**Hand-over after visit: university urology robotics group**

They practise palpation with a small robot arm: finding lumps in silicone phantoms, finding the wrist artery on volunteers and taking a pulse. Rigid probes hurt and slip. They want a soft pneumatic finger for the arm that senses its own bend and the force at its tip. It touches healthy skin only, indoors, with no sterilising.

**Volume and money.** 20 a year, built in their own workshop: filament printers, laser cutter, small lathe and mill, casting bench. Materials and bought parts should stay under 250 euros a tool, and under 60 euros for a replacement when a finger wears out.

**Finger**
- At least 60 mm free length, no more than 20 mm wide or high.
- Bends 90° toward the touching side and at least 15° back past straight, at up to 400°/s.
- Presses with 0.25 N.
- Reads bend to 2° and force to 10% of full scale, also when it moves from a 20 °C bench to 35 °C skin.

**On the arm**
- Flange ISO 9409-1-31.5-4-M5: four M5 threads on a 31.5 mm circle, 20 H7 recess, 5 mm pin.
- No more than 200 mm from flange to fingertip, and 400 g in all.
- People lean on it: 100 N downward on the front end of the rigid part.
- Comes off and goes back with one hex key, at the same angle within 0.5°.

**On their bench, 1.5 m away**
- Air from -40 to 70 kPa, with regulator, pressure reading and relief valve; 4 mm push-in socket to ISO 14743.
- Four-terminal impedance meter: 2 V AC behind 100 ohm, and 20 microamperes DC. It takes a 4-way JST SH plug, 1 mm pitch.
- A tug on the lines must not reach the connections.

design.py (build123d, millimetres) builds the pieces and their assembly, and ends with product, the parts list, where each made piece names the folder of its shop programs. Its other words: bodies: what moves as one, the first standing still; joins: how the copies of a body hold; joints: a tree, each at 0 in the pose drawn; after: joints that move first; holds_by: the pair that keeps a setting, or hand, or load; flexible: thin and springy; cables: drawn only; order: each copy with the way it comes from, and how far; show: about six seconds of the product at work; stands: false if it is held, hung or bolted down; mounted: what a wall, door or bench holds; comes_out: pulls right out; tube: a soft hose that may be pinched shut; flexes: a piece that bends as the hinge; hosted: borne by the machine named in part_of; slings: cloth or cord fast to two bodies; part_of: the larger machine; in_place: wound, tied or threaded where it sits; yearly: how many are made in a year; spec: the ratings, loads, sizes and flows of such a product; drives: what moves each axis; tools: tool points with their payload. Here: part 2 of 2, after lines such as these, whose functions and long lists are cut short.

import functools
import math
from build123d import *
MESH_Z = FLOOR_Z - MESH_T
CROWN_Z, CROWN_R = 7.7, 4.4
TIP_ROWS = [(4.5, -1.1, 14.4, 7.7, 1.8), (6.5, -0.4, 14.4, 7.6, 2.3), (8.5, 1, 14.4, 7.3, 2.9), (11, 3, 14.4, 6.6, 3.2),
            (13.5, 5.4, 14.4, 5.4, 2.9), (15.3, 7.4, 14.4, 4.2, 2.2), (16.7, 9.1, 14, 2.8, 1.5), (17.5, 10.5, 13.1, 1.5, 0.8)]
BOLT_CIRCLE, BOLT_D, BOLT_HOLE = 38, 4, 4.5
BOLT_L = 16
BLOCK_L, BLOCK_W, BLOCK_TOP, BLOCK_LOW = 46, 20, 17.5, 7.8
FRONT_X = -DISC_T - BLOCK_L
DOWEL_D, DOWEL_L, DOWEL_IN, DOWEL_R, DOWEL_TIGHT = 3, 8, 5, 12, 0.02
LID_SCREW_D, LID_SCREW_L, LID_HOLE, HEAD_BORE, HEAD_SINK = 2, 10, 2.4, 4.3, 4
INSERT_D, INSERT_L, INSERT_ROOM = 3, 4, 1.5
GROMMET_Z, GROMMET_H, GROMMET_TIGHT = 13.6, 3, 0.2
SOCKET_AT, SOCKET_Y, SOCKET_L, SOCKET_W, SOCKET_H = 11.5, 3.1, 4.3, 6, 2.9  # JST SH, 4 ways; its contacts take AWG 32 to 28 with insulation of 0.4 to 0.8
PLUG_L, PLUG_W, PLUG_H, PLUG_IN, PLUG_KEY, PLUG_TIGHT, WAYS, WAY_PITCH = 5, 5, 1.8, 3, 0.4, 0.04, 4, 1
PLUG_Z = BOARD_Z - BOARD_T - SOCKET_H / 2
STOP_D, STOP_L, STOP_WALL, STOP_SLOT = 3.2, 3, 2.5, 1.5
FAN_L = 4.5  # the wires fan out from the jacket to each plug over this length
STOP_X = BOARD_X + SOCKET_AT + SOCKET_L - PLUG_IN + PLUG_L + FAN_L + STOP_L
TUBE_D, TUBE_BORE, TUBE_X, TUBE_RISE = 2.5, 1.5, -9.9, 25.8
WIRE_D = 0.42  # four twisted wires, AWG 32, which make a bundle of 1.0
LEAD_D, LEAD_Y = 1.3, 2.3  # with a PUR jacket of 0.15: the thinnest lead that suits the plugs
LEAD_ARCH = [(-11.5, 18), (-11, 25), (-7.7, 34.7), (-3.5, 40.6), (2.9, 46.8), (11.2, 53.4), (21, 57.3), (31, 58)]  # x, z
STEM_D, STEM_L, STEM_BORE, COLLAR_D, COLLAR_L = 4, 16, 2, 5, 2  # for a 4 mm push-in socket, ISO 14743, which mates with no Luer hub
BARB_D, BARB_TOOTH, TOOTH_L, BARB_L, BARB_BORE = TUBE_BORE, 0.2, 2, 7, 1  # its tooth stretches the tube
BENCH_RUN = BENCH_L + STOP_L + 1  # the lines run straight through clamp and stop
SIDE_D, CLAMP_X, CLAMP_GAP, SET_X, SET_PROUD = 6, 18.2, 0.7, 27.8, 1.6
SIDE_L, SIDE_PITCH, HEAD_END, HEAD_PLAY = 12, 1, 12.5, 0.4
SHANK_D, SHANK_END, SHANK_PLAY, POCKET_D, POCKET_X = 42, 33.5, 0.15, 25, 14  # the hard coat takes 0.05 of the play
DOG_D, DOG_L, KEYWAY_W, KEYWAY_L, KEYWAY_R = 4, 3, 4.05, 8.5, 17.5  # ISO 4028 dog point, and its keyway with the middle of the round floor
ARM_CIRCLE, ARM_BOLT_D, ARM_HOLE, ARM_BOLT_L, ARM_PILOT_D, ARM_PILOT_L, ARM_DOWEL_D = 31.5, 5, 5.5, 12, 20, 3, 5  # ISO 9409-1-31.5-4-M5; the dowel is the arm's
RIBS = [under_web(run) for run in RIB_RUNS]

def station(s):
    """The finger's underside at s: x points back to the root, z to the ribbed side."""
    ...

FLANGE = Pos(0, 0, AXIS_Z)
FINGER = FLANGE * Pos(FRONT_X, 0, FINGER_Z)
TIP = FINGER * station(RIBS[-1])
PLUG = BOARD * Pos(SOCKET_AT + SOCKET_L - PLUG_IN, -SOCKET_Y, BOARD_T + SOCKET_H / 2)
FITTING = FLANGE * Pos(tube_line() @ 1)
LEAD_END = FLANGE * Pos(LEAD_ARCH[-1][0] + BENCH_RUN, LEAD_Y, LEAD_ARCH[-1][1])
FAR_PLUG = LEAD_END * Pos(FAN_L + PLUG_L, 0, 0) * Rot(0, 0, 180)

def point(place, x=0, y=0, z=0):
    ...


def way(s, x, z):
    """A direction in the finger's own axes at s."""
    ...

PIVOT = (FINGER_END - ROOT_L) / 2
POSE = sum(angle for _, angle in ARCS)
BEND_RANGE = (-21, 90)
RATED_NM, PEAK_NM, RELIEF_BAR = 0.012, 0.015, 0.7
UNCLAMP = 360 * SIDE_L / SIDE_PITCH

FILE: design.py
UNDER, AHEAD = way(PIVOT, 0, -1), way(RIBS[-1], -1, 0)
ALONG, UP, LEAD_BEND_R = [1, 0, 0], [0, 0, 1], 3 * LEAD_D
LEAD_WAY = [(point(PLUG, PLUG_L + FAN_L), ALONG), (point(FLANGE, STOP_X + STOP_WALL, SOCKET_Y, PLUG_Z), ALONG),
            (point(FLANGE, STOP_X + STOP_WALL + LEAD_BEND_R, SOCKET_Y, PLUG_Z + LEAD_BEND_R), UP), (point(FLANGE, LEAD_ARCH[0][0], LEAD_Y, GROMMET_Z), UP),
            *((point(FLANGE, x, LEAD_Y, z), [b[0] - a[0], 0, b[1] - a[1]]) for a, (x, z), b in zip(LEAD_ARCH, LEAD_ARCH[1:], LEAD_ARCH[2:])), (point(LEAD_END, -BENCH_RUN), ALONG), (point(LEAD_END), ALONG)]
# each wire's place in a plug, and in the bundle
WIRES = [((k - (WAYS - 1) / 2) * WAY_PITCH, y * WIRE_D / 2, z * WIRE_D / 2) for k, (y, z) in enumerate(((-1, -1), (-1, 1), (1, 1), (1, -1)))]
FANS = [[(point(plug, *place), heading) for place in ((PLUG_IN, at), (PLUG_L, at), (PLUG_L + FAN_L, y, z))] for plug, heading in ((PLUG, ALONG), (FAR_PLUG, [-1, 0, 0])) for at, y, z in WIRES]
STRANDS = ["Bend coils-1", "Sense fibre-1", "Return fibre-1", "Sense fibre-2"]
THERMISTORS = ["Belly thermistor-1", "Point thermistor-1"]
PINS = [f"Terminal pin-{k + 1}" for k in range(WAYS)]
RTV = "two-part RTV silicone, Shore 28 A"

product = {
    "name": "Soft pneumatic palpation finger",
    "yearly": 20,
    "pieces": {
        "Wrist sleeve": {"folder": "wrist_sleeve", "material": "aluminium 6061-T6", "finish": "#1b1c1f hard anodised"},
        "Swivel": {"folder": "swivel", "material": "aluminium 6061-T6", "finish": "#1b1c1f hard anodised"},
        "Mount": {"folder": "mount", "material": "PLA", "finish": "#ffa27f plastic"},
        "Lid": {"folder": "lid", "material": "PLA", "finish": "#ffa27f plastic"},
        "Bench clamp": {"folder": "bench_clamp", "material": "PLA", "finish": "#ffa27f plastic"},
        "Chamber body": {"folder": "chamber_body", "material": "silicone", "finish": "#ecc09c rubber", "flexible": True},
        "Chamber floor": {"folder": "chamber_floor", "material": "silicone", "finish": "#d6bca6 rubber"},
        "Strain limiter": {"folder": "strain_limiter", "material": "fabric", "finish": "white fabric"},
        "Base strip": {"folder": "base_strip", "material": "silicone", "finish": "#bfb4ab rubber"},
        "Tip": {"folder": "tip", "material": "silicone", "finish": "#e6ecee rubber"},
        "Fibre cover": {"folder": "fibre_cover", "material": "silicone", "finish": "clear"},
        "Grommet": {"folder": "grommet", "material": "silicone", "finish": "#e6ecee rubber"},
        "Terminal board": {"folder": "terminal_board", "material": "FR4", "finish": "green plastic"},
        "Bend coils": {"bought": "conductive fibre 0.4, copper litz 20 x 0.05 in a silicone jacket, 0.9 m, 0.4 ohm", "material": "silicone", "finish": "#4c4d50 rubber", "grams": 0.4},
        "Return fibre": {"bought": "conductive fibre 0.4, copper litz 20 x 0.05 in a silicone jacket, 70 mm", "material": "silicone", "finish": "#4c4d50 rubber", "grams": 0.03},
        "Sense fibre": {"bought": "conductive fibre 0.4, copper litz 20 x 0.05 in a silicone jacket, 70 mm", "material": "silicone", "finish": "#4c4d50 rubber", "grams": 0.03},
        "Force fibre": {"bought": "liquid metal fibre, GaInSn in a silicone tube 0.5 x 0.3, 55 mm, 0.21 ohm", "material": "silicone", "finish": "#4a4448 rubber", "grams": 0.03},
        "Splice pin": {"bought": "solder cup pin 0.8 x 2 with a spike 0.35 x 1.5, nickel-plated", "material": "brass C260", "finish": "nickel", "grams": 0.01},
        "Belly thermistor": {"bought": "NTC thermistor 2.2 kohm, glass bead 0.5 x 2, insulated AWG 38 leads cut to 9 mm", "material": "glass", "finish": "#b9a48c plastic", "grams": 0.003},
        "Point thermistor": {"bought": "NTC thermistor 2.2 kohm, glass bead 0.5 x 2, insulated AWG 38 leads cut to 20 mm", "material": "glass", "finish": "#b9a48c plastic", "grams": 0.005},
        "Keel": {"bought": f"{RTV}, 0.4 ml, cast on in the round tray", "material": "silicone", "finish": "#d9bba2 rubber", "grams": 0.4},
        "Bedding": {"bought": f"{RTV}, 1.3 ml, cast on in the flat tray", "material": "silicone", "finish": "#d9bba2 rubber", "grams": 1.45},
        "Splice potting": {"bought": "two-part RTV silicone, Shore 00-30, for potting", "material": "silicone", "finish": "clear", "grams": 0.035},
        "Air tube": {"bought": "silicone tube 2.5 x 1.5, Shore 60 A", "material": "silicone", "finish": "clear", "tube": TUBE_D, "grams": 0.52},
        "Tube stop": {"bought": "silicone ring 5 x 2.5, 3 mm long", "material": "silicone", "finish": "clear", "grams": 0.05},
        "Air fitting": {"bought": "plug-in stem 4 mm with barb for 1.5 bore, ISO 14743", "material": "acetal (POM)", "finish": "white plastic", "grams": 0.3},
        "Terminal pin": {"bought": "crimp pin 0.8 x 4, gold-plated", "material": "brass C260", "finish": "gold", "grams": 0.015},
        "Lead stop": {"bought": "adhesive-lined heat-shrink sleeve 3/1, 3 mm long", "material": "LDPE", "finish": "black plastic", "grams": 0.02},
        "Lead socket": {"bought": "JST SM04B-SRSS-TB socket, 4 ways 1 A", "material": "PA6", "finish": "ivory plastic", "grams": 0.1},
        "Lead plug": {"bought": "JST SHR-04V-S plug, 4 ways 1 A", "material": "PA6", "finish": "white plastic", "grams": 0.05},
        "Flange screw": {"bought": f"ISO4762 M{BOLT_D}x{BOLT_L}", "finish": "stainless steel"},
        "Arm screw": {"bought": f"ISO4762 M{ARM_BOLT_D}x{ARM_BOLT_L}", "finish": "blackened steel", "hosted": True},
        "Clamp screw": {"bought": f"ISO4762 M{SIDE_D}x{SIDE_L}", "finish": "blackened steel"},
        "Set screw": {"bought": f"dog point set screw M{SIDE_D} x {SIDE_L}, ISO 4028", "material": "bolt steel 23MnB4", "finish": "blackened steel", "grams": 1.6,
                      "threads": [{"male": True, "d": SIDE_D, "pitch": SIDE_PITCH, "from": [0, 0, 0], "to": [0, 0, DOG_L - SIDE_L]}]},
        "Lid screw": {"bought": f"ISO4762 M{LID_SCREW_D}x{LID_SCREW_L}", "finish": "stainless steel"},
        "Insert": {"bought": f"INSERT M{LID_SCREW_D}x{INSERT_L}"},
        "Dowel": {"bought": f"ISO2338 {DOWEL_D}x{DOWEL_L}"},
    },
    "bodies": {
        "wrist": ["Wrist sleeve-1", "Set screw-1"],
        "clamp screw": ["Clamp screw-1"],
        "mount": ["Swivel-1", "Dowel-1", "Mount-1", "Flange screw-1", "Flange screw-2", "Lid-1", "Lid screw-1", "Lid screw-2", "Insert-1", "Insert-2",
                  "Air tube-1", "Grommet-1", "Air fitting-1", "Terminal board-1", *PINS, "Lead socket-1", "Lead plug-1", "Lead stop-1", "Lead plug-2", "Lead stop-2", "Bench clamp-1", "Tube stop-1"],
        "tip": ["Tip-1", "Force fibre-1", "Fibre cover-1", "Splice pin-1", "Splice pin-2", "Splice potting-1", *THERMISTORS],
    },
    # All glue is uncured silicone, cured cold. It also seals the force fibre's ends on their spikes; the twist itself takes none.
    "joins": [
        ["Dowel-1", "Swivel-1", "press"], ["Insert-1", "Mount-1", "press"], ["Insert-2", "Mount-1", "press"],
        ["Chamber body-1", "Mount-1", "clamp"], ["Grommet-1", "Mount-1", "press"], ["Grommet-1", "Air tube-1", "clamp"],
        ["Air tube-1", "Chamber body-1", "press"], ["Air tube-1", "Chamber body-1", "glue"], ["Air fitting-1", "Air tube-1", "press"], ["Air tube-1", "Bench clamp-1", "press"], ["Tube stop-1", "Air tube-1", "glue"],
        ["Chamber floor-1", "Chamber body-1", "glue"], ["Bend coils-1", "Chamber body-1", "glue"],
        ["Keel-1", "Chamber floor-1", "glue"], ["Keel-1", "Chamber body-1", "glue"], ["Bedding-1", "Keel-1", "glue"], ["Bedding-1", "Chamber body-1", "glue"],
        ["Base strip-1", "Bedding-1", "glue"], ["Splice potting-1", "Tip-1", "glue"], ["Splice potting-1", "Fibre cover-1", "glue"],
        ["Tip-1", "Chamber body-1", "glue"], ["Tip-1", "Base strip-1", "glue"], ["Fibre cover-1", "Tip-1", "glue"], ["Fibre cover-1", "Base strip-1", "glue"],
        ["Bend coils-1", "Splice pin-1", "solder"], ["Return fibre-1", "Splice pin-2", "solder"],
        *([bead, f"{end}-{k}", "solder"] for k, bead in enumerate(THERMISTORS, 1) for end in ("Splice pin", "Sense fibre")),
        ["Force fibre-1", "Splice pin-1", "press"], ["Force fibre-1", "Splice pin-2", "press"],
        *([fibre, f"Terminal pin-{k}", "crimp"] for k, fibre in enumerate(STRANDS, 1)), *([pin, "Terminal board-1", "solder"] for pin in PINS),
        ["Lead socket-1", "Terminal board-1", "solder"], ["Lead plug-1", "Lead socket-1", "press"],
    ],
    "joints": [
        {"name": "clamp", "type": "screw", "on": "wrist", "moves": "clamp screw", "at": point(FLANGE, CLAMP_X), "axis": [0, 0, -1], "pitch": SIDE_PITCH,
         "range": [0, UNCLAMP], "comes_out": True},
        {"name": "tool change", "type": "slide", "on": "wrist", "moves": "mount", "at": point(FLANGE, CLAMP_X), "axis": [-1, 0, 0], "range": [0, SHANK_END],
         "comes_out": True, "after": {"clamp": UNCLAMP}, "holds_by": ["Clamp screw-1", "Swivel-1"]},
        {"name": "bend", "type": "hinge", "on": "mount", "moves": "tip", "at": point(FINGER * station(PIVOT), z=MESH_Z), "axis": [0, -1, 0],
         "range": [a - POSE for a in BEND_RANGE], "flexes": "Chamber body-1"},
    ],
    "slings": [[copy, "mount", "tip"] for copy in ("Strain limiter-1", "Chamber floor-1", "Keel-1", "Bedding-1", "Base strip-1", *STRANDS)],
    "drives": [{"joint": "bend", "by": ["Chamber body-1", "Tip-1"], "rated": RATED_NM, "peak": PEAK_NM, "speed": 400}],
    "tools": [{"on": "Tip-1", "at": point(TIP, -TIP_ROWS[3][0], 0, TIP_ROWS[3][1]), "payload_kg": 0.025}],
    # Air, -40 to 70 kPa: bench pumps, regulator with its pressure sensor, relief valve and two 24 V valves > air fitting > air tube > plenum > channel > 7 chambers.
    # Sensing, 2 V AC behind 100 ohm, so 20 mA at most: bench impedance meter > plug 2 > lead > plug 1 > terminal board > pin 1 > bend coils > splice pin 1 >
    # force fibre > splice pin 2 > return fibre > pin 3. Each splice pin is sensed through a thermistor and a sense fibre, on pins 2 and 4.
    # Angle: the inductance on pins 1 to 3. The coils have 1.8 microhenry and lose 0.75 nH a degree. Full pressure moves it by under 2 nH,
    # which the regulator's reading takes off.
    # Force: the AC voltage on pins 2 to 4, read by a 10 megohm input, is the force fibre's alone: about 10 milliohm more at 0.25 N.
    # Temperature: 20 microamperes DC through pins 2 to 4 read the two thermistors, 4.4 kohm and 170 ohm a kelvin, against 2 ohm of lead and contacts.
    # They follow the twist within about 2 K on a warm body, so its drift of 0.19 milliohm a kelvin leaves under 5% of the range.
    # The bench's stop button drops the valves, which vents the finger and leaves it limp. The tool has no other supply, motor or brake.
    "cables": [{"d": d, "finish": "black rubber", "through": [["mount", at, heading] for at, heading in places]} for d, places in ((LEAD_D, LEAD_WAY), *((WIRE_D, fan) for fan in FANS))],
    # The M4 screws bear on PLA and take 0.25 N m; they and the set screw go in with thread locker. The set screw stays in as the key:
    # with the clamp screw backed out the tool pulls off, and it goes back at the same angle.
    # To change finger, board or lead, undo the bench clamp, cut an old finger's tube in front of it, take off the lid, push out the grommet and lift them out; the lines' ends pass through the window.
    "order": [
        {"put": ["Wrist sleeve-1"]},
        {"put": [f"Arm screw-{k}" for k in (1, 2, 3, 4)], "from": [-1, 0, 0], "travel": 50},
        {"put": ["Set screw-1"], "from": [0, 0, 1], "travel": 14},
        # The dowel is pressed in on the bench, with the swivel standing on its shank's end, so that the arm's wrist takes no press force.
        {"group": "nose", "steps": [
            {"put": ["Swivel-1"]},
            {"put": ["Dowel-1"], "from": [-1, 0, 0], "travel": 10}]},
        {"put": ["@nose"], "from": [-1, 0, 0], "travel": 32},
        {"put": ["Clamp screw-1"], "from": [0, 0, -1], "travel": 14},
        {"group": "terminals", "steps": [
            {"put": ["Terminal board-1"]},
            {"put": ["Lead socket-1"], "from": [0, 0, -1], "travel": 5}]},
        # The floor is bonded under a flat plate. Then the comb holds the body straight, at its even pitch, in each of the two potting trays.
        {"group": "finger", "steps": [
            {"put": ["Chamber body-1"]},
            {"put": ["Chamber floor-1"], "from": UNDER, "travel": 20},
            {"put": ["Strain limiter-1"], "from": UNDER, "travel": 20},
            {"put": ["Keel-1"], "in_place": "poured"},
            *({"put": [fibre], "from": UNDER, "travel": 20} for fibre in STRANDS[1:]),
            {"put": ["Bend coils-1"], "in_place": "wound"},
            {"put": ["Base strip-1"], "from": UNDER, "travel": 20},
            {"put": ["Bedding-1"], "in_place": "poured"},
            {"put": PINS, "from": [1, 0, 0], "travel": 6},
            {"put": ["Splice pin-1", "Splice pin-2"], "from": AHEAD, "travel": 10},
            {"put": ["Tip-1"], "from": AHEAD, "travel": 10},
            {"put": THERMISTORS, "from": way(RIBS[-1], -1, -1), "travel": 10},
            {"put": ["Force fibre-1"], "in_place": "wound"},  # hooked round the post, twisted down the pad and pushed on the spikes
            {"put": ["Splice potting-1"], "in_place": "poured"},
            {"put": ["Fibre cover-1"], "from": way(RIBS[-1], -1, -0.6), "travel": 14},
            {"put": ["@terminals"], "from": [0, 0, 1], "travel": 14},
            {"put": ["Air tube-1"], "from": [1, 0, 0], "travel": 10},
            {"put": ["Lead plug-1"], "from": [1, 0, 0], "travel": 6}]},
        # The mount lies with its trough up. The ends of tube and lead drop straight through the window, and finger and board follow.
        {"group": "tool", "steps": [
            {"put": ["Mount-1"]},
            {"put": ["Insert-1", "Insert-2"], "from": [0, 0, -1], "travel": 16},
            {"put": ["@finger"], "from": [0, 0, -1], "travel": 25},
            {"put": ["Lead stop-1"], "from": [0, 0, -1], "travel": 12},
            {"put": ["Lid-1"], "from": [0, 0, -1], "travel": 12},
            {"put": ["Lid screw-1", "Lid screw-2"], "from": [0, 0, -1], "travel": 16},
            {"put": ["Grommet-1"], "path": [[0, 0, 6], [-8, 0, 0]]},
            {"put": ["Bench clamp-1"], "from": [1, 0, 0], "travel": 30},
            {"put": ["Tube stop-1"], "from": [1, 0, 0], "travel": 12},
            {"put": ["Air fitting-1"], "from": [1, 0, 0], "travel": 10}]},
        {"put": ["@tool"], "from": [-1, 0, 0], "travel": 10},
        {"put": ["Flange screw-1", "Flange screw-2"], "from": [-1, 0, 0], "travel": 20},
        {"put": ["Lead stop-2"], "from": [1, 0, 0], "travel": 8},
        {"put": ["Lead plug-2"], "from": [1, 0, 0], "travel": 8},  # the lead is bought with both plugs and both stops on
    ],
    "show": [{"move": {"bend": slope - POSE}, "seconds": t} for slope, t in ((-12, 1.4), (53, 1.8), (38, 0.6), (53, 0.6), (15, 0.9), (POSE, 0.7))],
    "stands": False,
    "mounted": ["Wrist sleeve-1"],
    "part_of": "robot arm",
    "spec": {
        "grams": 310,  # an estimate: 60 for the tool, 250 for the wrist adapter
        "mates": [["Wrist sleeve-1", f"PCD {ARM_CIRCLE}"]],
        "loads": [{"in": "Chamber body-1", "bar": RELIEF_BAR}, {"on": "Mount-1", "newtons": 100, "way": [0, 0, -1], "at": point(FLANGE, FRONT_X, 0, BLOCK_TOP)}],  # a hand leans on the block
        "flows": [{"of": "air", "bar": RELIEF_BAR, "in": point(FITTING, STEM_L), "out": point(TIP, z=CROWN_Z), "bore": BARB_BORE}],
    },
}
